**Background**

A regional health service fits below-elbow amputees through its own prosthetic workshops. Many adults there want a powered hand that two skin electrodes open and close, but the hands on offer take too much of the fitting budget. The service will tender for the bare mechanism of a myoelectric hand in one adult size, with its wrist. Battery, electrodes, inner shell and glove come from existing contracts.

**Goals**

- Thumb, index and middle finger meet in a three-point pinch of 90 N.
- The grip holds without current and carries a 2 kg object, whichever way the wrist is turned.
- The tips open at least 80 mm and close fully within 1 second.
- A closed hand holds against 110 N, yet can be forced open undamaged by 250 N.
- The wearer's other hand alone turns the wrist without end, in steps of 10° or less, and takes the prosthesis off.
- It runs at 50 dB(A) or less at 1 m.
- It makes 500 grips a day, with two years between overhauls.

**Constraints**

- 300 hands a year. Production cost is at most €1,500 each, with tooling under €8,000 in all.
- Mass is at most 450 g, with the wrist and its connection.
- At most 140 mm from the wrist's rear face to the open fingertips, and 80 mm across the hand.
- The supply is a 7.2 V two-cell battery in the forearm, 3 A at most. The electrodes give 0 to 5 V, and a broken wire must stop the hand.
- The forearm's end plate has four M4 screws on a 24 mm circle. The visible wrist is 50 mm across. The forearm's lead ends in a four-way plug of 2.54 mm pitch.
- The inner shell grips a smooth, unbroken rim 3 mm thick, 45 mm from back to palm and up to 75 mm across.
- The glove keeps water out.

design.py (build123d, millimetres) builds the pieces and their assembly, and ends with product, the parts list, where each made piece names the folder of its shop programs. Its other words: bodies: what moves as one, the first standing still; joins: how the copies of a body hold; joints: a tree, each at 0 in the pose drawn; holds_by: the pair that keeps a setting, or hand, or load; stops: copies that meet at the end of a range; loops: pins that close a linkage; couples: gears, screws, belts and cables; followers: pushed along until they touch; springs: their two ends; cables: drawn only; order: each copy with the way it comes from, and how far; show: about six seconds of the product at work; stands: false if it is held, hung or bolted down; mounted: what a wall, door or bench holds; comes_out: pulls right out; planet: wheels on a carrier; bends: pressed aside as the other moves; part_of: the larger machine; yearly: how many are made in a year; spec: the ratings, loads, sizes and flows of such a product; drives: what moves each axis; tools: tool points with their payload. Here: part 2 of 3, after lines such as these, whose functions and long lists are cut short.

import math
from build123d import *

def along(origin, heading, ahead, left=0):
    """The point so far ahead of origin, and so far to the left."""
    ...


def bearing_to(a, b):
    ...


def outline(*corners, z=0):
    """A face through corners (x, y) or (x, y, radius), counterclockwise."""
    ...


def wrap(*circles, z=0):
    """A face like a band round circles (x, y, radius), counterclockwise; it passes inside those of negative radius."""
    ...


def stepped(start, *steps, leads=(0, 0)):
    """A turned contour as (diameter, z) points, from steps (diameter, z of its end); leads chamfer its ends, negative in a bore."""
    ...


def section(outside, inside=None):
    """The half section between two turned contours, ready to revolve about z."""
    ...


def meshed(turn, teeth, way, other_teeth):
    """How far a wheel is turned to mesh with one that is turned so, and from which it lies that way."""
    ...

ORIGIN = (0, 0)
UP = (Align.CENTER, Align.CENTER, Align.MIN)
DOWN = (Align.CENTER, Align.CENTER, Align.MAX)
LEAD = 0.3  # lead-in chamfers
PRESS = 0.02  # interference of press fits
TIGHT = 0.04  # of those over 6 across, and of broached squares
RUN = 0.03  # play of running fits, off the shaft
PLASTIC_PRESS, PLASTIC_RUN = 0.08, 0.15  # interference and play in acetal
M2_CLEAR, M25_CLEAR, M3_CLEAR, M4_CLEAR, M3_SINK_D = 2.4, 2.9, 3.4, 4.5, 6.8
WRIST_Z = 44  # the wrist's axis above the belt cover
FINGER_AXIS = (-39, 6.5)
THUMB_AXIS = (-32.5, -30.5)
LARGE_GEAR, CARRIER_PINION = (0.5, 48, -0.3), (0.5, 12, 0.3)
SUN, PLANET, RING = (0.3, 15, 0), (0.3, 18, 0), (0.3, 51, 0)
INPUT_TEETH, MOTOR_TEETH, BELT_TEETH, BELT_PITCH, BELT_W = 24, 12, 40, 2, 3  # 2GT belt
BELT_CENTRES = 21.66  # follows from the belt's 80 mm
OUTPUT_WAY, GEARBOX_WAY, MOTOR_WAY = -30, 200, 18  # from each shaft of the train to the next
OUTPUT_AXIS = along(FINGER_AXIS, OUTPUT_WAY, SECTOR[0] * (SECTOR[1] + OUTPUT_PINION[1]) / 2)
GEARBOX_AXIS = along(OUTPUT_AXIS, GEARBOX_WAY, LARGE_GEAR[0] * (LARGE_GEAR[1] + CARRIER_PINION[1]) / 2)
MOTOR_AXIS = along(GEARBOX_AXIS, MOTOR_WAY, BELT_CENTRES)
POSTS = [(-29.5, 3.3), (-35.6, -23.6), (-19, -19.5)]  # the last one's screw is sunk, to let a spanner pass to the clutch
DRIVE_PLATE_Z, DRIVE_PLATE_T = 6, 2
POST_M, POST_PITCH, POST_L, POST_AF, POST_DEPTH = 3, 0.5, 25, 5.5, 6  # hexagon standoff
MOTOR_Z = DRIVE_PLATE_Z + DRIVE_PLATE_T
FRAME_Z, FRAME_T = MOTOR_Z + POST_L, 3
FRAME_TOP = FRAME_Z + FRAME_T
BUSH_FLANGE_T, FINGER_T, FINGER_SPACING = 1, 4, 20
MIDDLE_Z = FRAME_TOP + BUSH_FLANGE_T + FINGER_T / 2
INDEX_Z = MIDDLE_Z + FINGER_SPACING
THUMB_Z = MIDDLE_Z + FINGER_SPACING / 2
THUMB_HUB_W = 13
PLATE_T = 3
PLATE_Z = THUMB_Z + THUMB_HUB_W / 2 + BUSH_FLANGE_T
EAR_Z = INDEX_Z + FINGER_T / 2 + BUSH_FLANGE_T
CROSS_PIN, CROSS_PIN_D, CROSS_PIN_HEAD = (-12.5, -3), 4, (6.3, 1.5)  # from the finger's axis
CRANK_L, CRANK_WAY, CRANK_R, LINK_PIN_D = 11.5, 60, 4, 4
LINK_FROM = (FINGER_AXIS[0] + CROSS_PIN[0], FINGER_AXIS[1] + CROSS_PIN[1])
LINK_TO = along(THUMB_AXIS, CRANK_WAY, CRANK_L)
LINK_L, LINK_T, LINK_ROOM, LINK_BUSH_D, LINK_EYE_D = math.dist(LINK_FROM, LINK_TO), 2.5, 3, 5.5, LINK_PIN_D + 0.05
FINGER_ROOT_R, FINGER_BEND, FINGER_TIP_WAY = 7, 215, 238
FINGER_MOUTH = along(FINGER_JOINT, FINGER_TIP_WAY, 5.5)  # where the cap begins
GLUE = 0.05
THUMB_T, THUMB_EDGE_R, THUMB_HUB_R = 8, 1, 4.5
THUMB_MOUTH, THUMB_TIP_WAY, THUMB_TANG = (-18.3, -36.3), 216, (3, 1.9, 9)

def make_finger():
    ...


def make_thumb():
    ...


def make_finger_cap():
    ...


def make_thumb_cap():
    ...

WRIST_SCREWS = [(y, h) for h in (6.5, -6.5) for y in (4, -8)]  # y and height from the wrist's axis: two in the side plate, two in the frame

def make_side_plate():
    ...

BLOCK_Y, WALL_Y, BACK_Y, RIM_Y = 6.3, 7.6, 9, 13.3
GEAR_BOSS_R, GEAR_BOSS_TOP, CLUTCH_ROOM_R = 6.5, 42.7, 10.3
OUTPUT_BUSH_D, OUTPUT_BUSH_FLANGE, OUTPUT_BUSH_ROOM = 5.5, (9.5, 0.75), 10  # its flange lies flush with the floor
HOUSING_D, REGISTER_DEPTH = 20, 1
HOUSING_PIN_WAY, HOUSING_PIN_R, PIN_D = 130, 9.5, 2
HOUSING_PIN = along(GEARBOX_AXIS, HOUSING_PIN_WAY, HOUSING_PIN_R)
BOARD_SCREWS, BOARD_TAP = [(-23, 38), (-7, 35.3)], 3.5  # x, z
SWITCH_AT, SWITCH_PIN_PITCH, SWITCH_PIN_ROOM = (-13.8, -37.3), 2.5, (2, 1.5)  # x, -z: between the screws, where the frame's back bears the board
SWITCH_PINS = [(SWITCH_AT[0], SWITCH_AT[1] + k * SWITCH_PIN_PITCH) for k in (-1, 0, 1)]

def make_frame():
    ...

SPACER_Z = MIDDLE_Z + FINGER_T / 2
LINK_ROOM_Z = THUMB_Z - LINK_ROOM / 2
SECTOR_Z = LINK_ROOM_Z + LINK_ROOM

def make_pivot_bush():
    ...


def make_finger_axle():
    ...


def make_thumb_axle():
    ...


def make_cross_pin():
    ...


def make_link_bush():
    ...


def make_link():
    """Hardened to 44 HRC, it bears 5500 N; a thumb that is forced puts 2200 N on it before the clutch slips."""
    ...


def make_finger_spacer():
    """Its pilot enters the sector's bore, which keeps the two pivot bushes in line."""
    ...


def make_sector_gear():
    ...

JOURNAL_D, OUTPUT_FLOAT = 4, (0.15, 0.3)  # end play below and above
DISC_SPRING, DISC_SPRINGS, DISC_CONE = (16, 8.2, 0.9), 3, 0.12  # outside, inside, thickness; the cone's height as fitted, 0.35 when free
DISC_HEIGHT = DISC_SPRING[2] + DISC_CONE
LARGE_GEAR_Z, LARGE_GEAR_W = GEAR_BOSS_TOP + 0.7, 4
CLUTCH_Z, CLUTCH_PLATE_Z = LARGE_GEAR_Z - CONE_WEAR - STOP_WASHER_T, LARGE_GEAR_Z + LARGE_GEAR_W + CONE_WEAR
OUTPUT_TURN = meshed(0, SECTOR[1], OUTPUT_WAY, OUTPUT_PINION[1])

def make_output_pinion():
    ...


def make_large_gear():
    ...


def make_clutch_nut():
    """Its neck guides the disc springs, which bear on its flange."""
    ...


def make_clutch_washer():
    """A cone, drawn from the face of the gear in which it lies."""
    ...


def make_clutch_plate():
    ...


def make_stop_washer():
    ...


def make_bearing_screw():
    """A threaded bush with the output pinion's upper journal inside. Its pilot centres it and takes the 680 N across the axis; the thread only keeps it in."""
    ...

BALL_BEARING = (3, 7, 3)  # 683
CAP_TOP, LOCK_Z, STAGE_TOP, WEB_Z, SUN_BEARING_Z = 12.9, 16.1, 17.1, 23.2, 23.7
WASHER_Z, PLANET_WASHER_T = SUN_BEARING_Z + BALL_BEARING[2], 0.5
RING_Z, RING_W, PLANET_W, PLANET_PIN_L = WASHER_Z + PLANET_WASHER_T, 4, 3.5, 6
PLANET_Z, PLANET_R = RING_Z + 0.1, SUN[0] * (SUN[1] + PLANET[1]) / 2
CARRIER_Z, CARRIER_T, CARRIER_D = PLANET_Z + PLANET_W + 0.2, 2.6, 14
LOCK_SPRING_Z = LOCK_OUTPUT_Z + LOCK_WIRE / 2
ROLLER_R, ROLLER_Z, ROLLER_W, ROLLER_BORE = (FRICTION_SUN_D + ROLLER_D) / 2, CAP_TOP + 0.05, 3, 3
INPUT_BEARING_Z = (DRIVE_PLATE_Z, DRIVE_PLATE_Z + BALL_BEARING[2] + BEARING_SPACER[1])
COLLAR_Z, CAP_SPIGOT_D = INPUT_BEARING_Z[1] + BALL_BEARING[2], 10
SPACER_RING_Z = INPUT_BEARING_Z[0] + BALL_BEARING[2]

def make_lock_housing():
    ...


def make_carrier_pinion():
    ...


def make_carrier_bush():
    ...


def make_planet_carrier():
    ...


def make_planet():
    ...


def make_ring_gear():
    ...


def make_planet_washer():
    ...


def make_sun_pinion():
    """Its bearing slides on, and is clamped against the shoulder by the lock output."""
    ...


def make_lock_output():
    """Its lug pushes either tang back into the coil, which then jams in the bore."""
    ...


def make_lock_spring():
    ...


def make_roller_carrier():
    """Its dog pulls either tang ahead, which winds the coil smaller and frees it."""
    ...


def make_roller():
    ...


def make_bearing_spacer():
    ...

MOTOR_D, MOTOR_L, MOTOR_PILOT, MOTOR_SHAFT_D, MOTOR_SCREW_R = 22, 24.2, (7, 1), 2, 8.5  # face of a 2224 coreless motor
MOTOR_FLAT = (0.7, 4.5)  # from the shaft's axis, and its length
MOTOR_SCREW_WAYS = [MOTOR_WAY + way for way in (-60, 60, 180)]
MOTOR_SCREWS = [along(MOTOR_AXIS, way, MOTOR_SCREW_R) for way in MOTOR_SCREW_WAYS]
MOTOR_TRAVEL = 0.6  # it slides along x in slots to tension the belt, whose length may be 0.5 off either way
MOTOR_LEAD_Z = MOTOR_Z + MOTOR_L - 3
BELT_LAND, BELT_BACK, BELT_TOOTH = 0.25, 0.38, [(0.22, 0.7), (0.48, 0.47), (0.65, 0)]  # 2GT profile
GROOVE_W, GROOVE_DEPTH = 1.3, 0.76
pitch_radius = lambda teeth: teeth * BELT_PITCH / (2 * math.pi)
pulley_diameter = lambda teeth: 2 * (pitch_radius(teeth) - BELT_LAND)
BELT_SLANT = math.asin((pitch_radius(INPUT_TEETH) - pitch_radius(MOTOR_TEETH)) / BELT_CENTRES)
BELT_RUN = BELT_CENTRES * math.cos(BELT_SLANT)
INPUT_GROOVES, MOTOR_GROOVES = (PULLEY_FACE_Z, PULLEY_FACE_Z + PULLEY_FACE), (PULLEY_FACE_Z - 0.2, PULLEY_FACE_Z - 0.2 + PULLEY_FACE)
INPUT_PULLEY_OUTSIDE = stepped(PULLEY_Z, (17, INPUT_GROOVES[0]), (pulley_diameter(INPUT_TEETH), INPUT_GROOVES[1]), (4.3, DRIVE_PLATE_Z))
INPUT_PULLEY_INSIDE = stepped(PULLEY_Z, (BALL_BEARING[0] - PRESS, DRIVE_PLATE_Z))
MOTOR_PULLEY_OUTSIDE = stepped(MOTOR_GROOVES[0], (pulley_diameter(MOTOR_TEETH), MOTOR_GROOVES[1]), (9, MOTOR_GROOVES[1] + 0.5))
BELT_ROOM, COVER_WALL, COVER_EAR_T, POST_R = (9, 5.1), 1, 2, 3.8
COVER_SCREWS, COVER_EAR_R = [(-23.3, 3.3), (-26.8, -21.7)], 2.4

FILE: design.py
def pulley(outside, inside, teeth, span):
    with BuildPart() as wheel:
        revolve(section(outside, inside), Axis.Z)
        with BuildSketch(Plane.XY.offset(span[0])):
            with PolarLocations(pulley_diameter(teeth) / 2 - GROOVE_DEPTH + 1, teeth):
                SlotOverall(2, GROOVE_W)
        extrude(amount=span[1] - span[0], mode=Mode.SUBTRACT)
    return wheel.part


def make_input_pulley():
    return pulley(INPUT_PULLEY_OUTSIDE, INPUT_PULLEY_INSIDE, INPUT_TEETH, INPUT_GROOVES)


def motor_pulley_hole():
    """It slides onto the shaft's flat and is bonded, since the motor's bearings bear no pressing."""
    with BuildSketch() as hole:
        Circle((MOTOR_SHAFT_D + RUN) / 2)
        split(bisect_by=Plane.YZ.offset(MOTOR_FLAT[0] + RUN / 2), keep=Keep.BOTTOM)
    return hole.face()


def make_motor_pulley():
    blank = pulley(MOTOR_PULLEY_OUTSIDE, None, MOTOR_TEETH, MOTOR_GROOVES)
    with BuildPart() as wheel:
        add(blank)
        extrude(motor_pulley_hole(), DRIVE_PLATE_Z, dir=(0, 0, 1), mode=Mode.SUBTRACT)
    return wheel.part


def on_belt(s, out):
    """The point s along the belt, clockwise from where it leaves the input pulley, and so far outside its pitch line."""
    large, small, slant = pitch_radius(INPUT_TEETH), pitch_radius(MOTOR_TEETH), math.degrees(BELT_SLANT)
    turned = small * (math.pi - 2 * BELT_SLANT)
    if s < BELT_RUN:
        return along(ORIGIN, -slant, s, large + out)
    if s < BELT_RUN + turned:
        return along((BELT_CENTRES, 0), 90 - slant - math.degrees((s - BELT_RUN) / small), small + out)
    if s < 2 * BELT_RUN + turned:
        return along((BELT_CENTRES, 0), 180 + slant, s - BELT_RUN - turned, small + out)
    return along(ORIGIN, slant - 90 - math.degrees((s - 2 * BELT_RUN - turned) / large), large + out)


def make_belt():
    tooth = [(-u, depth) for u, depth in BELT_TOOTH[::-1]] + BELT_TOOTH
    inside = [on_belt((k + 0.5) * BELT_PITCH + u, -BELT_LAND - depth) for k in range(BELT_TEETH) for u, depth in tooth]
    with BuildPart() as belt:
        extrude(wrap((0, 0, pitch_radius(INPUT_TEETH) + BELT_BACK), (BELT_CENTRES, 0, pitch_radius(MOTOR_TEETH) + BELT_BACK)), BELT_W, dir=(0, 0, 1))
        extrude(Face(Wire.make_polygon(inside)), BELT_W, dir=(0, 0, 1), mode=Mode.SUBTRACT)
    return belt.part


def drive_plate_outline():
    return wrap((*POSTS[0], POST_R), (*GEARBOX_AXIS, HOUSING_D / 2 + 0.5), (*POSTS[1], POST_R), (*POSTS[2], POST_R), (*MOTOR_SCREWS[0], POST_R), (*MOTOR_AXIS, MOTOR_D / 2), (*MOTOR_SCREWS[1], POST_R))


def motor_slots():
    return [wrap((x - MOTOR_TRAVEL / 2, y, width / 2), (x + MOTOR_TRAVEL / 2, y, width / 2)) for (x, y), width in [(MOTOR_AXIS, MOTOR_PILOT[0] + 0.2), *[(place, M2_CLEAR) for place in MOTOR_SCREWS]]]


def make_drive_plate():
    with BuildPart() as plate:
        extrude(drive_plate_outline(), DRIVE_PLATE_T, dir=(0, 0, 1))
        extrude(motor_slots(), DRIVE_PLATE_T, dir=(0, 0, 1), mode=Mode.SUBTRACT)
        for place, diameter in [(GEARBOX_AXIS, CAP_SPIGOT_D), *[(post, M3_CLEAR) for post in POSTS], *[(place, 2) for place in COVER_SCREWS]]:
            with Locations(place):
                Hole(diameter / 2)
    return plate.part


def make_belt_cover():
    around = lambda more, z: wrap((*GEARBOX_AXIS, BELT_ROOM[0] + more), (*MOTOR_AXIS, BELT_ROOM[1] + more), z=z)
    with BuildPart() as cover:
        extrude(around(COVER_WALL, 0), DRIVE_PLATE_Z, dir=(0, 0, 1))
        chamfer(cover.edges().group_by(Axis.Z)[0], 0.4)
        for place, way in zip(COVER_SCREWS, (MOTOR_WAY - 90, MOTOR_WAY + 90)):
            extrude(wrap((*place, COVER_EAR_R), (*along(place, way, 4), COVER_EAR_R), z=DRIVE_PLATE_Z - COVER_EAR_T), COVER_EAR_T, dir=(0, 0, 1))
        extrude(around(0, COVER_WALL), DRIVE_PLATE_Z, dir=(0, 0, 1), mode=Mode.SUBTRACT)
        with Locations(*COVER_SCREWS):
            Hole(M2_CLEAR / 2)
    return cover.part


def make_motor():
    with BuildPart() as motor:
        revolve(section(stepped(-MOTOR_PILOT[1], (MOTOR_PILOT[0] - 0.02, 0), (MOTOR_D, MOTOR_L), leads=(0.15, 0.5))), Axis.Z)
        with Locations((0, -MOTOR_D / 2, MOTOR_LEAD_Z - MOTOR_Z)):
            Box(4, 2.4, 3)  # the leads' grommet
        with Locations((0, 0, -MOTOR_PILOT[1])):
            Cylinder((MOTOR_SHAFT_D + 0.06) / 2, MOTOR_L - 1, align=UP, mode=Mode.SUBTRACT)
        with PolarLocations(MOTOR_SCREW_R, 3, MOTOR_SCREW_WAYS[0]):
            Cylinder(2 / 2, 3.7, align=UP, mode=Mode.SUBTRACT)
    return motor.part


def make_motor_shaft():
    with BuildPart() as shaft:
        revolve(section(stepped(MOTOR_GROOVES[0] - MOTOR_Z, (MOTOR_SHAFT_D, MOTOR_L - 2.1), leads=(0.2, 0))), Axis.Z)
        with Locations((MOTOR_FLAT[0] + 1, 0, MOTOR_GROOVES[0] - MOTOR_Z)):
            Box(2, 3, MOTOR_FLAT[1], align=UP, mode=Mode.SUBTRACT)
    return shaft.part


# ---------------------------------------------------------------- board, switch and cover
# Drawn with x along the hand, y across it from the index side down, and z out of the hand's back.

BOARD_X, BOARD_SPAN, BOARD_T, BOARD_PAD_T = (-27.2, -3.7), (18.5, 46.2), 0.8, 0.25
BOARD_Y = BACK_Y + BOARD_PAD_T
BOARD_CORNER_R, BOARD_HOLE_D, SWITCH_HOLE_D = 1, 2.2, 0.9
BOARD_HOLES = [(x, -z) for x, z in BOARD_SCREWS]
SWITCH, SWITCH_LEVER, SWITCH_TRAVEL = (3.7, 8.5, 3.5), (1.5, 2, 3), 2
SUPPLY_AT, SUPPLY_W, MOTOR_PLUG_AT, MOTOR_PLUG_W = (-7, -42.2), 6.6, (-23.8, -23), 4.2  # Pico-EZmate sockets
SOCKET_L, SOCKET_H = 4.5, 1.55
COVER_X, COVER_SPAN = (-28.5, -2.4), (17.2, 47.5)
COVER_BACK = [(COVER_X[1], RIM_Y), (-10.6, RIM_Y), (-12.2, 14.8), (-19, 14.8), (-25.5, 16.6), (COVER_X[0], 15.2)]  # x, and y of the hand
COVER_ROOM = [(COVER_X[1] - 1, 12.3), (-11.1, 12.3), (-12.7, 13.8), (-19.2, 13.8), (-25.4, 15.5), (COVER_X[0] + 1, 14.5)]
COVER_BOSS_D, COVER_BOSS_T, COVER_SINK_D, COVER_SADDLE_W = 6.2, 1.2, 4.4, 10
KNOB, KNOB_L, KNOB_GAP = [(-3.2, 13.9), (3.2, 13.9), (3.2, 16.8), (-2.5, 18.6), (-3.2, 17.2)], 7, 0.4
WIRE_D, SOCKET_PITCH = 1.1, 1.2


def board_outline():
    return outline(*[(x, -z, BOARD_CORNER_R) for x, z in ((BOARD_X[0], BOARD_SPAN[1]), (BOARD_X[1], BOARD_SPAN[1]), (BOARD_X[1], BOARD_SPAN[0]), (BOARD_X[0], BOARD_SPAN[0]))])


def board_pad_outline():
    return outline((BOARD_X[0], -BOARD_SPAN[1], BOARD_CORNER_R), (BOARD_X[1], -BOARD_SPAN[1], BOARD_CORNER_R), (BOARD_X[1], 1 - FRAME_Z), (BOARD_X[0], 1 - FRAME_Z))


def board_pad_slot():
    return wrap(*[(*pin, SWITCH_PIN_ROOM[0] / 2) for pin in SWITCH_PINS[::2]])


def make_board_pad():
    """A film between board and frame, through which a push on the switch goes straight into the frame"""
    with BuildPart() as pad:
        extrude(board_pad_outline(), BOARD_PAD_T, dir=(0, 0, 1))
        extrude(board_pad_slot(), BOARD_PAD_T, dir=(0, 0, 1), mode=Mode.SUBTRACT)
        with Locations(*BOARD_HOLES):
            Hole(M2_CLEAR / 2)
    return pad.part


def make_board():
    with BuildPart() as board:
        extrude(board_outline(), BOARD_T, dir=(0, 0, 1))
        with Locations(*BOARD_HOLES):
            Hole(BOARD_HOLE_D / 2)
        with Locations(*SWITCH_PINS):
            Hole(SWITCH_HOLE_D / 2)
    return board.part


def back_profile(points, start):
    """A face across the hand's back through points (x, y of the hand), at that height across the hand."""
    return Plane.XZ.offset(start) * outline(*[(x, y - BOARD_Y) for x, y in points])


def make_board_cover():
    with BuildPart() as room:
        extrude(back_profile([(COVER_X[0] + 1, BACK_Y), (COVER_X[1] - 1, BACK_Y), *COVER_ROOM], COVER_SPAN[0] + 1), COVER_SPAN[1] - COVER_SPAN[0] - 2, dir=(0, -1, 0))
        with Locations(*[(*hole, BOARD_T) for hole in BOARD_HOLES]):
            Cylinder(COVER_BOSS_D / 2, 8, align=UP, mode=Mode.SUBTRACT)  # bosses that clamp the board
    with BuildPart() as cover:
        extrude(back_profile([(COVER_X[0], BOARD_Y), (COVER_X[1], BOARD_Y), *COVER_BACK], COVER_SPAN[0]), COVER_SPAN[1] - COVER_SPAN[0], dir=(0, -1, 0))
        add(room, mode=Mode.SUBTRACT)
        with Locations((MOTOR_AXIS[0], -COVER_SPAN[0] - 0.5, 0)):
            Box(COVER_SADDLE_W, 1, BOARD_Y - MOTOR_AXIS[1] - MOTOR_D / 2 - 0.1, align=DOWN)  # it props the free end on the motor
        with Locations(*[(*hole, BOARD_T + COVER_BOSS_T) for hole in BOARD_HOLES]):
            Cylinder(COVER_SINK_D / 2, 8, align=UP, mode=Mode.SUBTRACT)
            Cylinder(M2_CLEAR / 2, COVER_BOSS_T, align=DOWN, mode=Mode.SUBTRACT)
        with Locations((*SWITCH_AT, 3)):
            Box(2 * (KNOB[1][0] + KNOB_GAP), KNOB_L + SWITCH_TRAVEL + 2 * KNOB_GAP, 5, align=UP, mode=Mode.SUBTRACT)  # the cover lifts off over the knob
        for x, y, width, height in ((COVER_X[1], SUPPLY_AT[1], SUPPLY_W - 1, 3.1), (COVER_X[0], MOTOR_PLUG_AT[1], MOTOR_PLUG_W - 1, 2.8)):
            with Locations((x, y, 0)):
                Box(3, width, height, align=UP, mode=Mode.SUBTRACT)  # ways for the cables
    return cover.part


def make_switch_knob():
    with BuildPart() as knob:
        extrude(back_profile(KNOB, -KNOB_L / 2), KNOB_L, dir=(0, -1, 0))
        Box(SWITCH_LEVER[0], SWITCH_LEVER[1], BOARD_T + SWITCH[2] + SWITCH_LEVER[2], align=UP, mode=Mode.SUBTRACT)
    return knob.part


def make_switch():
    with BuildPart() as body:
        Box(*SWITCH, align=UP)
        with Locations((0, 0, SWITCH[2])):
            Box(SWITCH_LEVER[0] + 0.2, SWITCH_LEVER[1] + SWITCH_TRAVEL, 1, align=DOWN, mode=Mode.SUBTRACT)
        with GridLocations(0, SWITCH_PIN_PITCH, 1, 3):
            Box(0.4, 0.6, 1.8, align=DOWN)  # pins, clipped
    return body.part


def make_switch_lever():
    with BuildPart() as lever:
        with Locations((0, 0, SWITCH[2] - 0.95)):
            Box(*SWITCH_LEVER[:2], SWITCH_LEVER[2] + 0.95, align=UP)
    return lever.part


def board_socket(width):
    """A low socket with its keyed plug pressed in from above; the wires leave toward +x."""
    with BuildPart() as socket:
        Box(SOCKET_L, width, SOCKET_H, align=UP)
        with Locations((0.6, 0, SOCKET_H)):
            Box(SOCKET_L - 1, width - 1.4, 0.15, align=DOWN, mode=Mode.SUBTRACT)
    return socket.part


def make_supply_socket():
    return board_socket(SUPPLY_W)


def make_motor_socket():
    return board_socket(MOTOR_PLUG_W)


# ---------------------------------------------------------------- wrist
# Drawn along z from the wrist plate's front face; x is the hand's y, and y is across the hand.

WRIST_PLATE_D, WRIST_PLATE_T, WRIST_PLATE_EDGE_R = 45, 3, 1
HEEL = (-2.5, -24, 20)  # centre and radius: the plate is oval like a wrist, so that its rim passes outside the drive and the board, and the inner shell's lip has room all round
THRUST_D, THRUST_T, THRUST_Z = 44, 1.5, WRIST_PLATE_T + 0.05
RING_D, RING_START, RING_END = 50, THRUST_Z + THRUST_T, 18.5
NOSE_D, NOSE_Z, WEB_BORE, WEB_END, SLEEVE_D, SLEEVE_FLOOR = 30, 2, 32, 7, 33, 5

WAVE_SPRING, WAVE_HEIGHT, WAVE_FREE = (33.2, 39.6, 0.5), 1.9, 3  # inside, outside, thickness; its height as fitted, and when free
DETENT_D, DETENT_T, DETENT_TEETH, DETENT_MESH, DETENT_ANGLE = 39.8, 1.5, 48, 0.45, 120
DETENT_SPAN = (14.5, 21)  # the radii between which the grooves are cut
DETENT_PIN, HOOK_Z, HOOK_PLAY = (0, 18.3), WEB_END + 0.8, 0.15  # the sleeve's shoulder hooks behind the fixed detent's floor; the springs take up the play
DETENT_NOTCH_W, DETENT_NOTCH_R = PIN_D + 0.05, DETENT_PIN[1] - 0.1  # its round end begins at that radius; it is open to the rim, so that the hub alone centres the fixed detent and the dowel only keys it
SLIDING_DETENT_Z = WEB_END + 2 * DETENT_T - DETENT_MESH
WAVE_Z = (SLIDING_DETENT_Z, SLIDING_DETENT_Z + WAVE_SPRING[2] + 0.02)  # two wave springs lie nested, wave in wave, so that their forces add
KEYS, KEY_D, KEY_END = [along(ORIGIN, 60 * k + 30, 17.2) for k in range(6)], 4, SLIDING_DETENT_Z + DETENT_MESH + 0.2  # flutes that drive the sliding detent
SLEEVE_RIM, SLEEVE_END = (WAVE_SPRING[1], WAVE_Z[1] + WAVE_HEIGHT), 13.5

# The quick release: the coupling's metal ring, which is screwed to the forearm, goes into the wrist ring until its chamfer seats, keyed by a dowel.
# The steel catch ring then turns its three lugs 1 mm deep behind that ring's front land. A thumb slides it 10 mm with 10 N, and it clicks home both shut and open,
# so that the same hand can then draw the prosthesis off. The coaxial plug comes away with it
COUPLING_D, COUPLING_W, COUPLING_CHAMFER, COUPLING_SEAT = 42, 7, 1.4, 14  # seat: where its front face lies when plugged in
CATCH_RING, CATCH_Z, CATCH_GROOVE = (42.6, 45.8, 0.8), 16.2, (45.9, 0.9)  # inside, outside, thickness; the groove's diameter and width
CATCH_TURN, CATCH_ENDS = 24, (271, 311)  # from shut to open; where its two ends lie when shut
LUG_WAYS, LUG_W, LUG_D = [90 + 120 * k for k in range(3)], 7, 40  # when shut; width, and the diameter inside them
TAB_WAY, TAB_W, TAB_R = 238, 4, 27.8
TAB_NOTCH = (TAB_WAY + CATCH_TURN / 2, RING_D * math.sin(math.radians(CATCH_TURN / 2) + math.asin(TAB_W / RING_D)))  # way and width; its walls are the stops
NOSE_H, NOSE_BASE, NOSE_NOTCH_W = 0.9, 2, 2.2  # the nose on the ring's free end lies against the tab's notch's wall when shut, and in a notch of its own when open
NOSE_WAY = TAB_NOTCH[0] + math.degrees(math.asin(TAB_NOTCH[1] / CATCH_GROOVE[0]) - NOSE_NOTCH_W / CATCH_GROOVE[0])
SLIDER_R, SLIDER_W, SLIDER_Z, SLIDER_GROOVE_D = (RING_D / 2 + 0.8, 28.3), 12, 10.5, 1.4  # it stands off the rim, so that the nose can spring back
KEY_PIN, KEY_PIN_WAY, KEY_PIN_Z = (3, 6), 303, 16

# The lead is wound one and a half times round a spool in the sleeve, in the open and once, in the workshop. The coupling's hub is then screwed on as the lid,
# so that lead, spool, hub and coaxial plug all turn with the hand
STEM_WAY, STEM_LEAD, POCKET_D, LEDGE_Z = 7.3, 0.6, 28, 10.8  # the hole for the hub's stem, and its chamfer
STEM, HUB_LIP = (7, 10.5), (31, 3)
SPOOL_D, SPOOL_TOP, SPOOL_WALL, DRUM_D, SPOOL_GATE = POCKET_D - 0.4, COUPLING_SEAT - HUB_LIP[1], 0.8, 13.2, 5  # the gate in the drum leads to the stem's slot
SPOOL_EAR, SPOOL_POST_D = (POCKET_D / 2 - 1.4, 5), 4  # reach and width: single wires slip past the ears, which then keep them from the lid
LID_SCREW_R, LID_SCREW_SINK = 12, (4.2, 2.2)
LID_SCREWS = [along(ORIGIN, way, LID_SCREW_R) for way in (90, 270)]
LEAD_AT, LEAD_WAY, GROMMET_WAY, PRINT_PLAY = (10.5, -SUPPLY_AT[1] - WRIST_Z), 6, 7.5, 0.3  # the lead's holes in the sleeve and in the plate, through which its plug passes
LEAD_D = 3  # the room that four wires take
DETENT_BORE, RING_BORE, SEAT_BORE_Z = DETENT_D + 0.4, COUPLING_D + RUN, COUPLING_SEAT + COUPLING_CHAMFER
WRIST_RING_OUTSIDE = stepped(RING_START, (RING_D, RING_END), leads=(0.2, 0.4))
WRIST_RING_INSIDE = [*stepped(RING_START, (WEB_BORE, WEB_END), (DETENT_BORE, SEAT_BORE_Z - (RING_BORE - DETENT_BORE) / 2), leads=(-0.2, 0)),
                     *stepped(SEAT_BORE_Z, (RING_BORE, CATCH_Z), (CATCH_GROOVE[0], CATCH_Z + CATCH_GROOVE[1]), (RING_BORE, RING_END), leads=(0, -LEAD))]
RING_NOTCHES = [TAB_NOTCH, (NOSE_WAY + CATCH_TURN, NOSE_NOTCH_W)]
FIXED_DETENT_OUTSIDE = stepped(RING_START + 0.1, (WEB_BORE + TIGHT, WEB_END), (DETENT_D, WEB_END + DETENT_T), leads=(0.2, 0))
FIXED_DETENT_INSIDE = stepped(RING_START + 0.1, (NOSE_D + TIGHT, HOOK_Z), (SLEEVE_D + 0.4, WEB_END + DETENT_T))  # pressing closes it to a running fit
SLEEVE_OUTSIDE = stepped(NOSE_Z, (NOSE_D - RUN, HOOK_Z + HOOK_PLAY), (SLEEVE_D, SLEEVE_RIM[1]), (SLEEVE_RIM[0], SLEEVE_END), leads=(LEAD, LEAD))
SLEEVE_INSIDE = stepped(NOSE_Z, (0, SLEEVE_FLOOR), (POCKET_D, LEDGE_Z), (HUB_LIP[0] + PLASTIC_RUN, SLEEVE_END), leads=(0, -LEAD))


def wrist_plate_outline():
    return wrap((0, 0, WRIST_PLATE_D / 2), HEEL)


def make_wrist_plate():
    with BuildPart() as plate:
        extrude(wrist_plate_outline(), WRIST_PLATE_T, dir=(0, 0, 1))
        fillet(plate.edges().filter_by(Plane.XY), WRIST_PLATE_EDGE_R)  # a smooth rim for the inner shell's groove
        with Locations((0, 0, NOSE_Z)):
            Cylinder(NOSE_D / 2, WRIST_PLATE_T, align=UP, mode=Mode.SUBTRACT)
        Hole(STEM_WAY / 2)
        with Locations(LEAD_AT):
            Hole(GROMMET_WAY / 2)
        with Locations(*WRIST_SCREWS):
            Hole(M3_CLEAR / 2)
        with Locations(*LID_SCREWS):
            Hole(M2_CLEAR / 2)
    return plate.part


def thrust_washer_holes():
    return [(NOSE_D + 0.3, ORIGIN), (PIN_D + 0.3, DETENT_PIN)]


def make_thrust_washer():
    with BuildPart() as washer:
        Cylinder(THRUST_D / 2, THRUST_T, align=UP)
        for diameter, place in thrust_washer_holes():
            with Locations(place):
                Hole(diameter / 2)
    return washer.part


def make_wrist_ring():
    """Aluminium under a skin-coloured coat: its web carries the hand, and the lip behind its groove the pull."""
    with BuildPart() as ring:
        revolve(section(WRIST_RING_OUTSIDE, WRIST_RING_INSIDE), Axis.Z)
        with Locations(DETENT_PIN):
            Cylinder((PIN_D - PRESS) / 2, WEB_END, align=UP, mode=Mode.SUBTRACT)
        with Locations(Plane((0, 0, KEY_PIN_Z), z_dir=(*along(ORIGIN, KEY_PIN_WAY, 1), 0))):
            Cylinder((KEY_PIN[0] - PRESS) / 2, RING_D, align=UP, mode=Mode.SUBTRACT)
        for way, width in RING_NOTCHES:
            with Locations(Location((*along(ORIGIN, way, RING_D / 2), CATCH_Z), (0, 0, way))):
                Box(12, width, RING_END, align=UP, mode=Mode.SUBTRACT)
    return ring.part


def make_wrist_sleeve():
    """Its nose is the wrist's plain bearing, and its pocket holds the lead's spool."""
    with BuildPart() as sleeve:
        revolve(section(SLEEVE_OUTSIDE, SLEEVE_INSIDE), Axis.Z)
        with Locations((0, 0, SLEEVE_FLOOR)):
            CounterSinkHole(STEM_WAY / 2, STEM_WAY / 2 + LEAD, SLEEVE_FLOOR, 90)
        with Locations(*LID_SCREWS):
            Cylinder(2 / 2, SLEEVE_FLOOR, align=UP, mode=Mode.SUBTRACT)  # M2
        with Locations(*KEYS):
            Cylinder(KEY_D / 2, KEY_END, align=UP, mode=Mode.SUBTRACT)
        with Locations(LEAD_AT):
            Cylinder(LEAD_WAY / 2, SLEEVE_FLOOR, align=UP, mode=Mode.SUBTRACT)
        with Locations(*[(*place, SLEEVE_FLOOR) for place in WRIST_SCREWS]):
            CounterSinkHole(M3_CLEAR / 2, M3_SINK_D / 2, SLEEVE_FLOOR, 90)
    return sleeve.part


def sliding_detent_hole(spare=0, corner=0.6):
    """Its six keys centre it; the bore stands clear, so that their rounded roots pass the flutes' edges."""
    with BuildSketch() as hole:
        Circle(SLEEVE_D / 2 + 0.5 - spare)
        with Locations(*KEYS):
            Circle((KEY_D - 0.2) / 2 + spare, mode=Mode.SUBTRACT)
        fillet(hole.vertices().filter_by(lambda v: any(math.dist((v.X, v.Y), key) < KEY_D * 0.6 and math.hypot(v.X, v.Y) > SLEEVE_D / 2 for key in KEYS)), corner)
    return hole.face()


def detent_depth(radius):
    """The grooves deepen outward, so that the flanks bear along their whole length."""
    return DETENT_MESH / 2 + math.pi * radius / DETENT_TEETH / 2 / math.tan(math.radians(DETENT_ANGLE / 2))


def detent_groove(top):
    (inner, outer), half = DETENT_SPAN, math.tan(math.radians(DETENT_ANGLE / 2))
    floor = top - detent_depth(inner)
    vee = Plane.YZ.offset(inner) * outline((0, floor), (half, floor + 1), (-half, floor + 1))
    return Solid.extrude(vee, (outer - inner, 0, detent_depth(inner) - detent_depth(outer)))


def make_fixed_detent():
    """It is also the wrist's bush and rear thrust face."""
    groove = detent_groove(WEB_END + DETENT_T)
    with BuildPart() as disc:
        revolve(section(FIXED_DETENT_OUTSIDE, FIXED_DETENT_INSIDE), Axis.Z)
        with PolarLocations(0, DETENT_TEETH):
            add(groove, mode=Mode.SUBTRACT)
        extrude(wrap((0, DETENT_NOTCH_R, DETENT_NOTCH_W / 2), (0, RING_D / 2, DETENT_NOTCH_W / 2), z=WEB_END), DETENT_T, dir=(0, 0, 1), mode=Mode.SUBTRACT)
    return disc.part


def make_sliding_detent():
    hole, groove = sliding_detent_hole(), detent_groove(DETENT_T)
    with BuildPart() as disc:
        Cylinder(DETENT_D / 2, DETENT_T, align=UP)
        extrude(hole, DETENT_T, mode=Mode.SUBTRACT)
        with PolarLocations(0, DETENT_TEETH, 180 / DETENT_TEETH):
            add(groove, mode=Mode.SUBTRACT)
    return disc.part


def make_wave_spring():
    (inside, outside, thick), rise = WAVE_SPRING, (WAVE_HEIGHT - WAVE_SPRING[2]) / 2
    wave = lambda d: Edge.make_spline([(*along(ORIGIN, way, d / 2), rise + rise * math.cos(math.radians(3 * way))) for way in range(0, 360, 10)], periodic=True)
    with BuildPart() as spring:
        extrude(Face.make_surface_from_curves(wave(inside), wave(outside)), thick, dir=(0, 0, 1))
    return spring.part


def make_grommet():
    """The wires are laid in through its slit and bonded. Shut in between frame and sleeve, it takes a pull off the board's plug."""
    outside = stepped(0, (GROMMET_WAY - PRINT_PLAY, NOSE_Z - PRINT_PLAY / 2), (LEAD_WAY - PRINT_PLAY, SLEEVE_FLOOR))
    with BuildPart() as grommet:
        revolve(section(outside, stepped(0, (LEAD_D, SLEEVE_FLOOR), leads=(-LEAD, -LEAD))), Axis.Z)
        with Locations((GROMMET_WAY / 2, 0)):
            Box(GROMMET_WAY, WIRE_D, SLEEVE_FLOOR, align=UP, mode=Mode.SUBTRACT)
    return grommet.part


def make_lead_spool():
    reach, width = SPOOL_EAR
    with BuildPart() as spool:
        with Locations((0, 0, SLEEVE_FLOOR)):
            Cylinder(DRUM_D / 2, SPOOL_TOP - SLEEVE_FLOOR, align=UP)
            with Locations(*LID_SCREWS):
                Cylinder(SPOOL_POST_D / 2, SPOOL_TOP - SLEEVE_FLOOR, align=UP)
            Cylinder(SPOOL_D / 2, SPOOL_TOP, align=UP, mode=Mode.INTERSECT)
        with BuildSketch(Plane.XY.offset(SPOOL_TOP)):
            with PolarLocations(reach / 2, 4, 45):
                SlotOverall(reach, width)
        extrude(amount=-SPOOL_WALL)
        with Locations((0, 0, SLEEVE_FLOOR)):
            Cylinder(DRUM_D / 2 - 1, SPOOL_TOP, align=UP, mode=Mode.SUBTRACT)
            with Locations((-DRUM_D / 2, 0)):
                Box(DRUM_D / 2, SPOOL_GATE, SPOOL_TOP, align=UP, mode=Mode.SUBTRACT)
            Cylinder(SPOOL_D / 2, SPOOL_WALL, align=UP)
        Hole(STEM_WAY / 2 + LEAD)
        extrude(wrap((*LEAD_AT, LEAD_D / 2 + LEAD), (POCKET_D / 2, LEAD_AT[1], LEAD_D / 2 + LEAD)), SPOOL_TOP, dir=(0, 0, 1), mode=Mode.SUBTRACT)  # notch for the lead
        with Locations(*LID_SCREWS):
            Hole(M2_CLEAR / 2 - 0.1)
    return spool.part


def catch_ring_outline():
    inside, outside, _ = CATCH_RING
    gap = outline(ORIGIN, *[along(ORIGIN, way, RING_D) for way in CATCH_ENDS])
    nose = outline(*[(*along(ORIGIN, NOSE_WAY, outside / 2 + out, left), r) for out, left, r in ((-0.1, -NOSE_BASE / 2 - 0.1, 0), (NOSE_H, 0, 0.5), (-0.1, NOSE_BASE / 2 + 0.1, 0))])
    with BuildSketch() as shape:
        Circle(inside / 2)
        for way in LUG_WAYS:
            with PolarLocations(inside / 2, 1, way):
                Rectangle(4, LUG_W, mode=Mode.SUBTRACT)
        Circle(LUG_D / 2)
        room = shape.face()
        Circle(outside / 2)
        with PolarLocations(TAB_R - 3, 1, TAB_WAY):
            Rectangle(6, TAB_W)
        add(nose)
        add([room, gap], mode=Mode.SUBTRACT)
    return shape.face()


def make_catch_ring():
    """The stretch from its last lug to the nose is the spring of its detent: the nose rides 0.7 inward, in the ring's plane, with 6 N and 300 MPa."""
    shape = catch_ring_outline()
    with BuildPart() as ring:
        extrude(shape, CATCH_RING[2], dir=(0, 0, 1))
    return ring.part


def make_catch_slider():
    """A ribbed pad for the thumb, bonded on the catch ring's tab."""
    inner, outer = SLIDER_R
    with BuildPart() as slider:
        with BuildSketch(Plane.XY.offset(SLIDER_Z)) as pad:
            with Locations((outer, 0)):
                Rectangle(SLIDER_W, SLIDER_W)
            Circle(outer, mode=Mode.INTERSECT)
            Circle(inner, mode=Mode.SUBTRACT)
            fillet(pad.vertices().sort_by(Axis.X)[-2:], 1)
            with PolarLocations(outer + 0.2, 2, -8, 32):
                Circle(SLIDER_GROOVE_D / 2, mode=Mode.SUBTRACT)
        extrude(amount=RING_END - SLIDER_Z)
        with Locations((0, 0, CATCH_Z)):
            Box(2 * outer, TAB_W + 2 * GLUE, CATCH_GROOVE[1], align=UP, mode=Mode.SUBTRACT)
    return slider.part

# ---------------------------------------------------------------- coupling
# Drawn along z from the hub's front face, away from the hand. Ring, flange and coaxial socket are the forearm's half, and stand still with it.
# The hub and the coaxial plug are the hand's half: they turn without end in the other, and pull straight out of it.
# As drawn, the hub is out of the wrist on its lead and plugged into the forearm's half, as for a trial on the bench.

COUPLING_AT, COUPLING_WAY, COUPLING_TILT = (102.8, -0.8), -26, 10
COUPLING_RECESS, HUB_T, HUB_BOSS_D, HUB_PLAY = (38, 0.9), 3.5, 15, 0.3  # the boss guides the plug in before its bands meet their contacts
FLANGE_Z = HUB_LIP[1] + COUPLING_W
FLANGE_D, FLANGE_END, FLANGE_EDGE, FLANGE_STEP = 40.5, 17.5, 0.8, (33, 0.5)
COAX_D, COAX_COLLAR, COAX_BODY_L, COAX_FLOAT = 11, (17, 1.5), 15, 0.4  # the socket floats so much in the flange, and is centred by the hub
COAX_BASE, COAX_BANDS, COAX_STEP, COAX_GAP = (6, 1.5, 6.5), (5.5, 4.5, 3.5, 2.5), 2, 0.4  # the plug's knurled base: diameter, from and to; its bands, and their length
COAX_Z = COAX_BASE[2] + COAX_GAP
FOREARM_SCREWS = [along(ORIGIN, 90 * k + 45, 12) for k in range(4)]  # M4 on a 24 circle, from the end plate of the forearm's socket
COUPLING_SCREWS, COUPLING_SCREW_SINK = [along(ORIGIN, way, 12.5) for way in (90, 270)], (5, 3)
HUB_SCREWS = [along(ORIGIN, way, LID_SCREW_R) for way in (0, 180)]
ENTRY_WAYS, ENTRY_ARC, ENTRY_R, ENTRY_FLOOR_D = [30 + 120 * k for k in range(3)], 19, 1.5, LUG_D - 0.4  # the gaps in the ring's front land, which the open catch's lugs pass
KEY_NOTCH_WAY = KEY_PIN_WAY + ENTRY_WAYS[0] - LUG_WAYS[0] - CATCH_TURN
KEY_NOTCH = (KEY_PIN[0] + 0.05, RING_D / 2 - KEY_PIN[1], KEY_PIN_Z + KEY_PIN[0] / 2 + 0.2 - COUPLING_SEAT)  # width, radius at which its round end begins, depth
COUPLING_GROOVE_Z, COUPLING_GROOVE = HUB_LIP[1] + CATCH_Z - COUPLING_SEAT, (LUG_D - 0.2, CATCH_GROOVE[1] + 0.2)  # diameter and width
ENTRY_END = COUPLING_GROOVE_Z + 0.3
COUPLING_OUTSIDE = stepped(HUB_LIP[1], (COUPLING_D - RUN, COUPLING_GROOVE_Z), (COUPLING_GROOVE[0], COUPLING_GROOVE_Z + COUPLING_GROOVE[1]), (COUPLING_D - RUN, FLANGE_Z), leads=(COUPLING_CHAMFER, LEAD))
COUPLING_FLOOR = HUB_LIP[1] + COUPLING_RECESS[1]
COUPLING_INSIDE = [*stepped(HUB_LIP[1], (COUPLING_RECESS[0], COUPLING_FLOOR)), *stepped(COUPLING_FLOOR, (HUB_BOSS_D, FLANGE_Z), leads=(-0.6, 0))]
HUB_END = FLANGE_Z - COAX_GAP
HUB_OUTSIDE = [*stepped(-STEM[1], (STEM[0], 0), leads=(0.5, 0)), *stepped(0, (HUB_LIP[0], HUB_T), (HUB_BOSS_D - HUB_PLAY, HUB_END), leads=(0.4, 0.6))]
HUB_INSIDE = stepped(-STEM[1], (LEAD_D, COAX_BASE[1]), (COAX_BASE[0] - PLASTIC_PRESS, COAX_BASE[2]), (COAX_D + PLASTIC_RUN, HUB_END), leads=(-STEM_LEAD, -LEAD))
FLANGE_OUTSIDE = stepped(FLANGE_Z, (FLANGE_STEP[0], FLANGE_Z + FLANGE_STEP[1]), (FLANGE_D, FLANGE_END), leads=(0, FLANGE_EDGE))
FLANGE_INSIDE = stepped(FLANGE_Z, (COAX_COLLAR[0] + COAX_FLOAT, FLANGE_Z + COAX_COLLAR[1] + 0.1), (COAX_D - 1, FLANGE_END), leads=(-LEAD, 0))
PLUG, PLUG_PITCH, PLUG_PIN, PLUG_Z = (10.2, 2.6, 14), 2.54, (0.64, 6), FLANGE_END + 1  # four-way latching housing, 2.54 pitch
PLUG_KEY, LATCH, LATCH_BARB, LATCH_Z = (1, 0.8), (3, 0.6, 0.7), (0.5, 1.5), 6  # rib; the arm's width, thickness and gap; the barb's height and length
SHROUD_WALL, SHROUD_END = 0.8, FLANGE_END + 8.5


def make_coupling_ring():
    width, radius, depth = KEY_NOTCH
    with BuildPart() as ring:
        revolve(section(COUPLING_OUTSIDE, COUPLING_INSIDE), Axis.Z)
        with BuildSketch(Plane.XY.offset(HUB_LIP[1])):
            with PolarLocations(radius + 2, 1, KEY_NOTCH_WAY):
                SlotCenterToCenter(4, width)
        extrude(amount=depth, mode=Mode.SUBTRACT)
        with BuildSketch(Plane.XY.offset(HUB_LIP[1])):
            for way in ENTRY_WAYS:
                SlotArc(Edge.make_circle(ENTRY_FLOOR_D / 2 + ENTRY_R, start_angle=way - ENTRY_ARC / 2, end_angle=way + ENTRY_ARC / 2), 2 * ENTRY_R)
        extrude(amount=ENTRY_END - HUB_LIP[1], mode=Mode.SUBTRACT)
        with Locations(*FOREARM_SCREWS):
            Hole(4 / 2)  # M4
        with Locations(*COUPLING_SCREWS):
            Hole(2.5 / 2)  # M2.5
    return ring.part


def make_coupling_hub():
    """The wrist's lid. When it is fitted, the lead leaves its stem sideways through the slot along the underside"""
    with BuildPart() as hub:
        revolve(section(HUB_OUTSIDE, HUB_INSIDE), Axis.Z)
        extrude(wrap((0, 0, LEAD_D / 2), (0, -STEM[0], LEAD_D / 2)), STEM[1], dir=(0, 0, -1), mode=Mode.SUBTRACT)
        with Locations(*[(*place, HUB_T) for place in HUB_SCREWS]):
            CounterBoreHole(M2_CLEAR / 2, LID_SCREW_SINK[0] / 2, LID_SCREW_SINK[1], HUB_T)
    return hub.part


def socket_way():
    with BuildSketch() as way:
        SlotOverall(COAX_BODY_L + COAX_FLOAT, COAX_D + COAX_FLOAT)
    return way.face()


def make_coupling_flange():
    """Its oblong hole keeps the coaxial socket from turning."""
    way = socket_way()
    with BuildPart() as flange:
        revolve(section(FLANGE_OUTSIDE, FLANGE_INSIDE), Axis.Z)
        extrude(way, FLANGE_END, mode=Mode.SUBTRACT)
        with Locations((0, 0, FLANGE_END)):
            with Locations(*FOREARM_SCREWS):
                Hole(M4_CLEAR / 2)
            with Locations(*COUPLING_SCREWS):
                CounterBoreHole(M25_CLEAR / 2, COUPLING_SCREW_SINK[0] / 2, COUPLING_SCREW_SINK[1])
    return flange.part


def plug_outline(play):
    """The plug's section, with its rib at one corner and the room of its latch."""
    (width, thick, _), (arm, leaf, gap) = PLUG, LATCH
    with BuildSketch() as shape:
        Rectangle(width + play, thick + play)
        with Locations(((width - PLUG_KEY[0]) / 2, -(thick + PLUG_KEY[1]) / 2)):
            Rectangle(PLUG_KEY[0] + play, PLUG_KEY[1] + play)
        with Locations((0, -(thick + leaf + gap) / 2)):
            Rectangle(arm + play, leaf + gap + play)
    return shape.face()


def coaxial_bands():
    return [(d, COAX_Z + k * COAX_STEP) for k, d in enumerate(COAX_BANDS, 1)]


def make_coaxial_socket():
    """The still half, with a shroud that takes the forearm's plug one way only."""
    cavity, (width, thick, _), latch = Pos(0, 0, PLUG_Z) * plug_outline(0.1), PLUG, LATCH[1] + LATCH[2]
    with BuildPart() as socket:
        revolve(section(stepped(COAX_Z, (COAX_D, FLANGE_Z), (COAX_COLLAR[0], FLANGE_Z + COAX_COLLAR[1]), leads=(LEAD, 0))), Axis.Z)
        with BuildSketch(Plane.XY.offset(FLANGE_Z)):
            SlotOverall(COAX_BODY_L, COAX_D)
        extrude(amount=FLANGE_END - FLANGE_Z)
        with Locations((0, -latch / 2, FLANGE_END)):
            Box(width + 2 * SHROUD_WALL, thick + latch + 2 * SHROUD_WALL, SHROUD_END - FLANGE_END, align=UP)
        extrude(cavity, SHROUD_END, dir=(0, 0, 1), mode=Mode.SUBTRACT)
        with Locations((0, -thick / 2 - latch, PLUG_Z + LATCH_Z + 0.05)):
            Box(LATCH[0], 4, LATCH_BARB[1] + 0.3, align=DOWN, mode=Mode.SUBTRACT)  # window for the barb
        with Locations((0, 0, PLUG_Z)):
            with GridLocations(PLUG_PITCH, 0, 4, 1):
                Box(PLUG_PIN[0], *PLUG_PIN, align=UP)
        revolve(section(stepped(COAX_Z, *[(d + 0.06, end + COAX_GAP) for d, end in coaxial_bands()], leads=(-0.2, 0))), Axis.Z, mode=Mode.SUBTRACT)
    return socket.part


def make_coaxial_plug():
    """The hand's half. Its bands are stepped, so that each meets only its own contact on the way in."""
    diameter, start, end = COAX_BASE
    with BuildPart() as plug:
        revolve(section(stepped(start, (diameter, end), *coaxial_bands(), leads=(LEAD, LEAD))), Axis.Z)
    return plug.part


def make_forearm_plug():
    (_, thick, length), (arm, leaf, gap), (barb, ramp) = PLUG, LATCH, LATCH_BARB
    shape, back = plug_outline(0), -thick / 2 - gap - leaf
    with BuildPart() as plug:
        extrude(shape, length, dir=(0, 0, 1))
        with Locations((0, -(thick + gap) / 2, 1)):
            Box(arm, gap, length, align=UP, mode=Mode.SUBTRACT)  # this frees the latch's arm
        extrude(Plane.YZ * outline((back, LATCH_Z - ramp), (back, LATCH_Z), (back - barb, LATCH_Z)), arm / 2 - 0.3, both=True)
        with GridLocations(PLUG_PITCH, 0, 4, 1):
            Box(PLUG_PIN[0], PLUG_PIN[0], PLUG_PIN[1] + 1, align=UP, mode=Mode.SUBTRACT)
    return plug.part


# ---------------------------------------------------------------- standard parts

def screw(d, length, head_d, head_h, key, edge):
    """A screw with a round head and a hexagon socket."""
    with BuildPart() as part:
        revolve(section(stepped(-length, (d, 0), (head_d, head_h), leads=(0.12 * d, edge))), Axis.Z)
        with BuildSketch(Plane.XY.offset(head_h)):
            RegularPolygon(key / 2, 6, major_radius=False)
        extrude(amount=-0.6 * head_h, mode=Mode.SUBTRACT)
    return part.part


def make_pivot_screw():
    with BuildPart() as part:  # DIN 85 M3x6
        revolve(section(stepped(-6, (3, 0), (6, 1.8), leads=(0.36, 0))), Axis.Z)
        fillet(part.edges().sort_by(Axis.Z)[-1], 0.9)
        with Locations((0, 0, 1.8)):
            Box(8, 0.8, 0.8, align=DOWN, mode=Mode.SUBTRACT)
    return part.part


def sunk_screw(length):
    with BuildPart() as part:  # ISO 10642 M3
        revolve(section([(2.4, -length), (3, 0.3 - length), (3, -1.86), (6.72, 0)]), Axis.Z)
        with BuildSketch():
            RegularPolygon(2 / 2, 6, major_radius=False)
        extrude(amount=-1.3, mode=Mode.SUBTRACT)
    return part.part


def nut(d, flats, height):
    with BuildPart() as part:
        revolve(section(stepped(0, (1.18 * flats, height), leads=(0.09 * flats, 0.09 * flats))), Axis.Z)
        with BuildSketch():
            RegularPolygon(flats / 2, 6, major_radius=False)
        extrude(amount=height, mode=Mode.INTERSECT)
        Hole(d / 2)
    return part.part


def make_post():
    with BuildPart() as standoff:
        Cylinder(0.59 * POST_AF, POST_L, align=UP)
        chamfer(standoff.edges().filter_by(GeomType.CIRCLE), 0.08 * POST_AF)  # turned ends, which cut the hexagon's corners
        with BuildSketch():
            RegularPolygon(POST_AF / 2, 6, major_radius=False, rotation=30)
        extrude(amount=POST_L, mode=Mode.INTERSECT)
        with Locations(Plane.XY.offset(POST_L), Plane.YX):
            Cylinder(POST_M / 2, POST_DEPTH, align=DOWN, mode=Mode.SUBTRACT)
    return standoff.part


def turned(outside, inside=None):
    with BuildPart() as part:
        revolve(section(outside, inside), Axis.Z)
    return part.part


def dowel(d, length):
    return turned(stepped(0, (d, length), leads=(d / 10, d / 10)))


def ring(bore, outside, width):
    return turned(stepped(0, (outside, width)), stepped(0, (bore, width)))


def make_bearing_outer_ring():
    _, outside, width = BALL_BEARING
    return turned(stepped(0, (outside, width), leads=(0.15, 0.15)), stepped(0, (5.7, 0.3), (4.4, width - 0.3), (5.7, width)))


def make_output_bush():
    flange, thick = OUTPUT_BUSH_FLANGE
    return turned(stepped(thick - 3, (OUTPUT_BUSH_D, 0), (flange, thick), leads=(0.2, 0)), stepped(thick - 3, (JOURNAL_D, thick)))


def make_disc_spring():
    outside, inside, thick = DISC_SPRING
    return turned([(outside, 0), (outside, thick)], [(inside, DISC_CONE), (inside, DISC_CONE + thick)])


# ---------------------------------------------------------------- places

def at(axis, z=0, turn=0):
    return Location((*axis, z), (0, 0, turn))


def cap_place(axis, z, mouth, way):
    return at(axis, z) * Location(Plane(mouth, along(ORIGIN, way, 0, 1), along(ORIGIN, way, 1)))


FLIP = Rot(180, 0, 0)
WRIST = Location(Plane((0, 0, WRIST_Z), (0, 1, 0), (1, 0, 0)))
BACK = Location(Plane((0, BOARD_Y, 0), (1, 0, 0), (0, 1, 0)))
COUPLING_Z = (FLANGE_D / 2) * math.cos(math.radians(COUPLING_TILT)) + (FLANGE_END - FLANGE_EDGE) * math.sin(math.radians(COUPLING_TILT))
COUPLING = at(COUPLING_AT, COUPLING_Z, COUPLING_WAY) * Rot(0, COUPLING_TILT, 0) * Location(Plane(ORIGIN, (0, 1, 0), (1, 0, 0)))

# Each wheel is turned to mesh with the one before it
CARRIER_TURN = meshed(0, LARGE_GEAR[1], GEARBOX_WAY, CARRIER_PINION[1]) % 30
PLANET_WAYS = [CARRIER_TURN + 120 * k for k in range(3)]
PLANET_AXES = [along(GEARBOX_AXIS, way, PLANET_R) for way in PLANET_WAYS]
PLANET_TURNS = [meshed(0, SUN[1], way, PLANET[1]) for way in PLANET_WAYS]
RING_TURN = CARRIER_TURN + (PLANET_TURNS[0] - CARRIER_TURN) * PLANET[1] / RING[1]
ROLLER_AXES = [along(GEARBOX_AXIS, 120 * k, ROLLER_R) for k in range(3)]
INPUT_TURN = MOTOR_WAY + bearing_to(ORIGIN, on_belt((BELT_TEETH - 2.5) * BELT_PITCH, 0))
MOTOR_TURN = MOTOR_WAY + bearing_to((BELT_CENTRES, 0), on_belt((math.ceil(BELT_RUN / BELT_PITCH) + 1.5) * BELT_PITCH, 0))
KEY_PIN_PLACE = Location(Plane((*along(ORIGIN, KEY_PIN_WAY, KEY_NOTCH[1]), KEY_PIN_Z), z_dir=(*along(ORIGIN, KEY_PIN_WAY, 1), 0)))
SWITCH_ON = (SWITCH_AT[0], SWITCH_AT[1] - SWITCH_TRAVEL / 2)

if __name__ == "__main__":
    finger, finger_cap, pivot_bush, pivot_screw = make_finger(), make_finger_cap(), make_pivot_bush(), make_pivot_screw()
    disc_spring, wave_spring, planet, roller, post = make_disc_spring(), make_wave_spring(), make_planet(), make_roller(), make_post()
    inner_ring, outer_ring = ring(BALL_BEARING[0], 4.3, BALL_BEARING[2]), make_bearing_outer_ring()
    wrist_screw, post_screw, clutch_washer = sunk_screw(10), screw(3, 6, 5.7, 1.65, 2, 1.2), make_clutch_washer()
    small_screw, cover_screw, coupling_screw = screw(2, 5, 3.8, 2, 1.5, 0.15), screw(2, 4, 3.8, 2, 1.5, 0.15), screw(2.5, 10, 4.5, 2.5, 2, 0.2)
    short_pin, planet_pin, lid_screw = dowel(PIN_D, 4), dowel(PIN_D, PLANET_PIN_L), screw(2, 10, 3.8, 2, 1.5, 0.15)
    assembly = Compound(children=[
        WRIST * make_wrist_ring(),  # Wrist ring-1
        WRIST * make_fixed_detent(),  # Fixed detent-1
        WRIST * at(DETENT_PIN, HOOK_Z + 0.1 - 4) * short_pin,  # Dowel-1
        WRIST * Pos(0, 0, THRUST_Z) * make_thrust_washer(),  # Thrust washer-1
        WRIST * Pos(0, 0, SLIDING_DETENT_Z) * FLIP * make_sliding_detent(),  # Sliding detent-1
        *[WRIST * Pos(0, 0, z) * wave_spring for z in WAVE_Z],  # Wave spring
        WRIST * make_wrist_sleeve(),  # Wrist sleeve-1
        WRIST * Pos(0, 0, CATCH_Z + 0.05) * make_catch_ring(),  # Catch ring-1
        WRIST * Rot(0, 0, TAB_WAY) * make_catch_slider(),  # Catch slider-1
        WRIST * KEY_PIN_PLACE * dowel(*KEY_PIN),  # Key pin-1
        WRIST * make_wrist_plate(),  # Wrist plate-1
        WRIST * at(LEAD_AT) * make_grommet(),  # Grommet-1
        *[WRIST * at(place, SLEEVE_FLOOR - 0.04) * wrist_screw for place in WRIST_SCREWS],  # Wrist screw
        WRIST * make_lead_spool(),  # Lead spool-1
        *[WRIST * at(place, SPOOL_TOP) * lid_screw for place in LID_SCREWS],  # Lid screw
        make_frame(),  # Frame-1
        make_side_plate(),  # Side plate-1
        at(FINGER_AXIS) * make_finger_axle(),  # Finger axle-1
        at(THUMB_AXIS) * make_thumb_axle(),  # Thumb axle-1
        at(FINGER_AXIS, EAR_Z + PLATE_T, 75) * pivot_screw,  # Pivot screw-1
        at(THUMB_AXIS, PLATE_Z + PLATE_T, 125) * pivot_screw,  # Pivot screw-2
        *[at(axis, FRAME_Z) * FLIP * pivot_screw for axis in (FINGER_AXIS, THUMB_AXIS)],  # Pivot screw
        *[at(FINGER_AXIS, z) * finger for z in (MIDDLE_Z, INDEX_Z)],  # Finger
        *[cap_place(FINGER_AXIS, z, FINGER_MOUTH, FINGER_TIP_WAY) * finger_cap for z in (MIDDLE_Z, INDEX_Z)],  # Finger cap
        at(FINGER_AXIS, SPACER_Z) * make_finger_spacer(),  # Finger spacer-1
        at(FINGER_AXIS, SECTOR_Z) * make_sector_gear(),  # Sector gear-1
        at(FINGER_AXIS, MIDDLE_Z - FINGER_T / 2) * pivot_bush,  # Pivot bush-1
        at(FINGER_AXIS, INDEX_Z + FINGER_T / 2) * FLIP * pivot_bush,  # Pivot bush-2
        at(LINK_FROM, INDEX_Z + FINGER_T / 2) * make_cross_pin(),  # Cross pin-1
        at(LINK_FROM, MIDDLE_Z - FINGER_T / 2) * FLIP * nut(CROSS_PIN_D, 7, 3.2),  # Cross pin nut-1
        at(LINK_FROM, LINK_ROOM_Z) * make_link_bush(),  # Link bush-1
        at(LINK_FROM, THUMB_Z - LINK_T / 2, bearing_to(LINK_FROM, LINK_TO)) * make_link(),  # Link-1
        at(THUMB_AXIS, THUMB_Z) * make_thumb(),  # Thumb-1
        cap_place(THUMB_AXIS, THUMB_Z, THUMB_MOUTH, THUMB_TIP_WAY) * make_thumb_cap(),  # Thumb cap-1
        at(THUMB_AXIS, THUMB_Z - THUMB_HUB_W / 2) * pivot_bush,  # Pivot bush-3
        at(THUMB_AXIS, THUMB_Z + THUMB_HUB_W / 2) * FLIP * pivot_bush,  # Pivot bush-4
        at(LINK_TO, THUMB_Z - THUMB_T / 2) * dowel(LINK_PIN_D, THUMB_T),  # Link pin-1
        at(OUTPUT_AXIS, FRAME_TOP - OUTPUT_BUSH_FLANGE[1]) * make_output_bush(),  # Output bush-1
        at(OUTPUT_AXIS, PLATE_Z + PLATE_T, 50) * make_bearing_screw(),  # Bearing screw-1
        at(OUTPUT_AXIS, 0, OUTPUT_TURN) * make_output_pinion(),  # Output pinion-1
        at(OUTPUT_AXIS, CLUTCH_PLATE_Z, OUTPUT_TURN) * make_clutch_plate(),  # Clutch plate-1
        *[at(OUTPUT_AXIS, z, OUTPUT_TURN) * way * clutch_washer for z, way in ((LARGE_GEAR_Z + LARGE_GEAR_W, Rot()), (LARGE_GEAR_Z, FLIP))],  # Clutch washer
        at(OUTPUT_AXIS, CLUTCH_Z, OUTPUT_TURN) * make_stop_washer(),  # Stop washer-1
        at(OUTPUT_AXIS, LARGE_GEAR_Z) * make_large_gear(),  # Large gear-1
        *[at(OUTPUT_AXIS, CLUTCH_Z - (k + k % 2) * DISC_HEIGHT) * (Rot() if k % 2 else FLIP) * disc_spring for k in range(DISC_SPRINGS)],  # Disc spring
        at(OUTPUT_AXIS) * make_clutch_nut(),  # Clutch nut-1
        at(GEARBOX_AXIS, GEAR_BOSS_TOP) * make_carrier_bush(),  # Carrier bush-1
        at(GEARBOX_AXIS, 0, CARRIER_TURN) * make_carrier_pinion(),  # Carrier pinion-1
        at(GEARBOX_AXIS, 0, CARRIER_TURN) * make_planet_carrier(),  # Planet carrier-1
        *[at(axis, CARRIER_Z + CARRIER_T - PLANET_PIN_L) * planet_pin for axis in PLANET_AXES],  # Planet pin
        *[at(axis, PLANET_Z, turn) * planet for axis, turn in zip(PLANET_AXES, PLANET_TURNS)],  # Planet
        at(GEARBOX_AXIS, RING_Z, RING_TURN) * make_ring_gear(),  # Ring gear-1
        at(GEARBOX_AXIS, WASHER_Z) * make_planet_washer(),  # Planet washer-1
        at(GEARBOX_AXIS, 0, HOUSING_PIN_WAY) * make_lock_housing(),  # Lock housing-1
        at(HOUSING_PIN, FRAME_TOP - 4) * short_pin,  # Dowel-2
        *[at(GEARBOX_AXIS, z) * outer_ring for z in (SUN_BEARING_Z, *INPUT_BEARING_Z)],  # Bearing outer ring
        *[at(GEARBOX_AXIS, z) * inner_ring for z in (SUN_BEARING_Z, *INPUT_BEARING_Z)],  # Bearing inner ring
        at(GEARBOX_AXIS, SPACER_RING_Z) * make_bearing_spacer(),  # Bearing spacer-1
        at(GEARBOX_AXIS) * make_sun_pinion(),  # Sun pinion-1
        at(GEARBOX_AXIS) * make_lock_output(),  # Lock output-1
        at(GEARBOX_AXIS, LOCK_SPRING_Z) * make_lock_spring(),  # Lock spring-1
        at(GEARBOX_AXIS) * make_roller_carrier(),  # Roller carrier-1
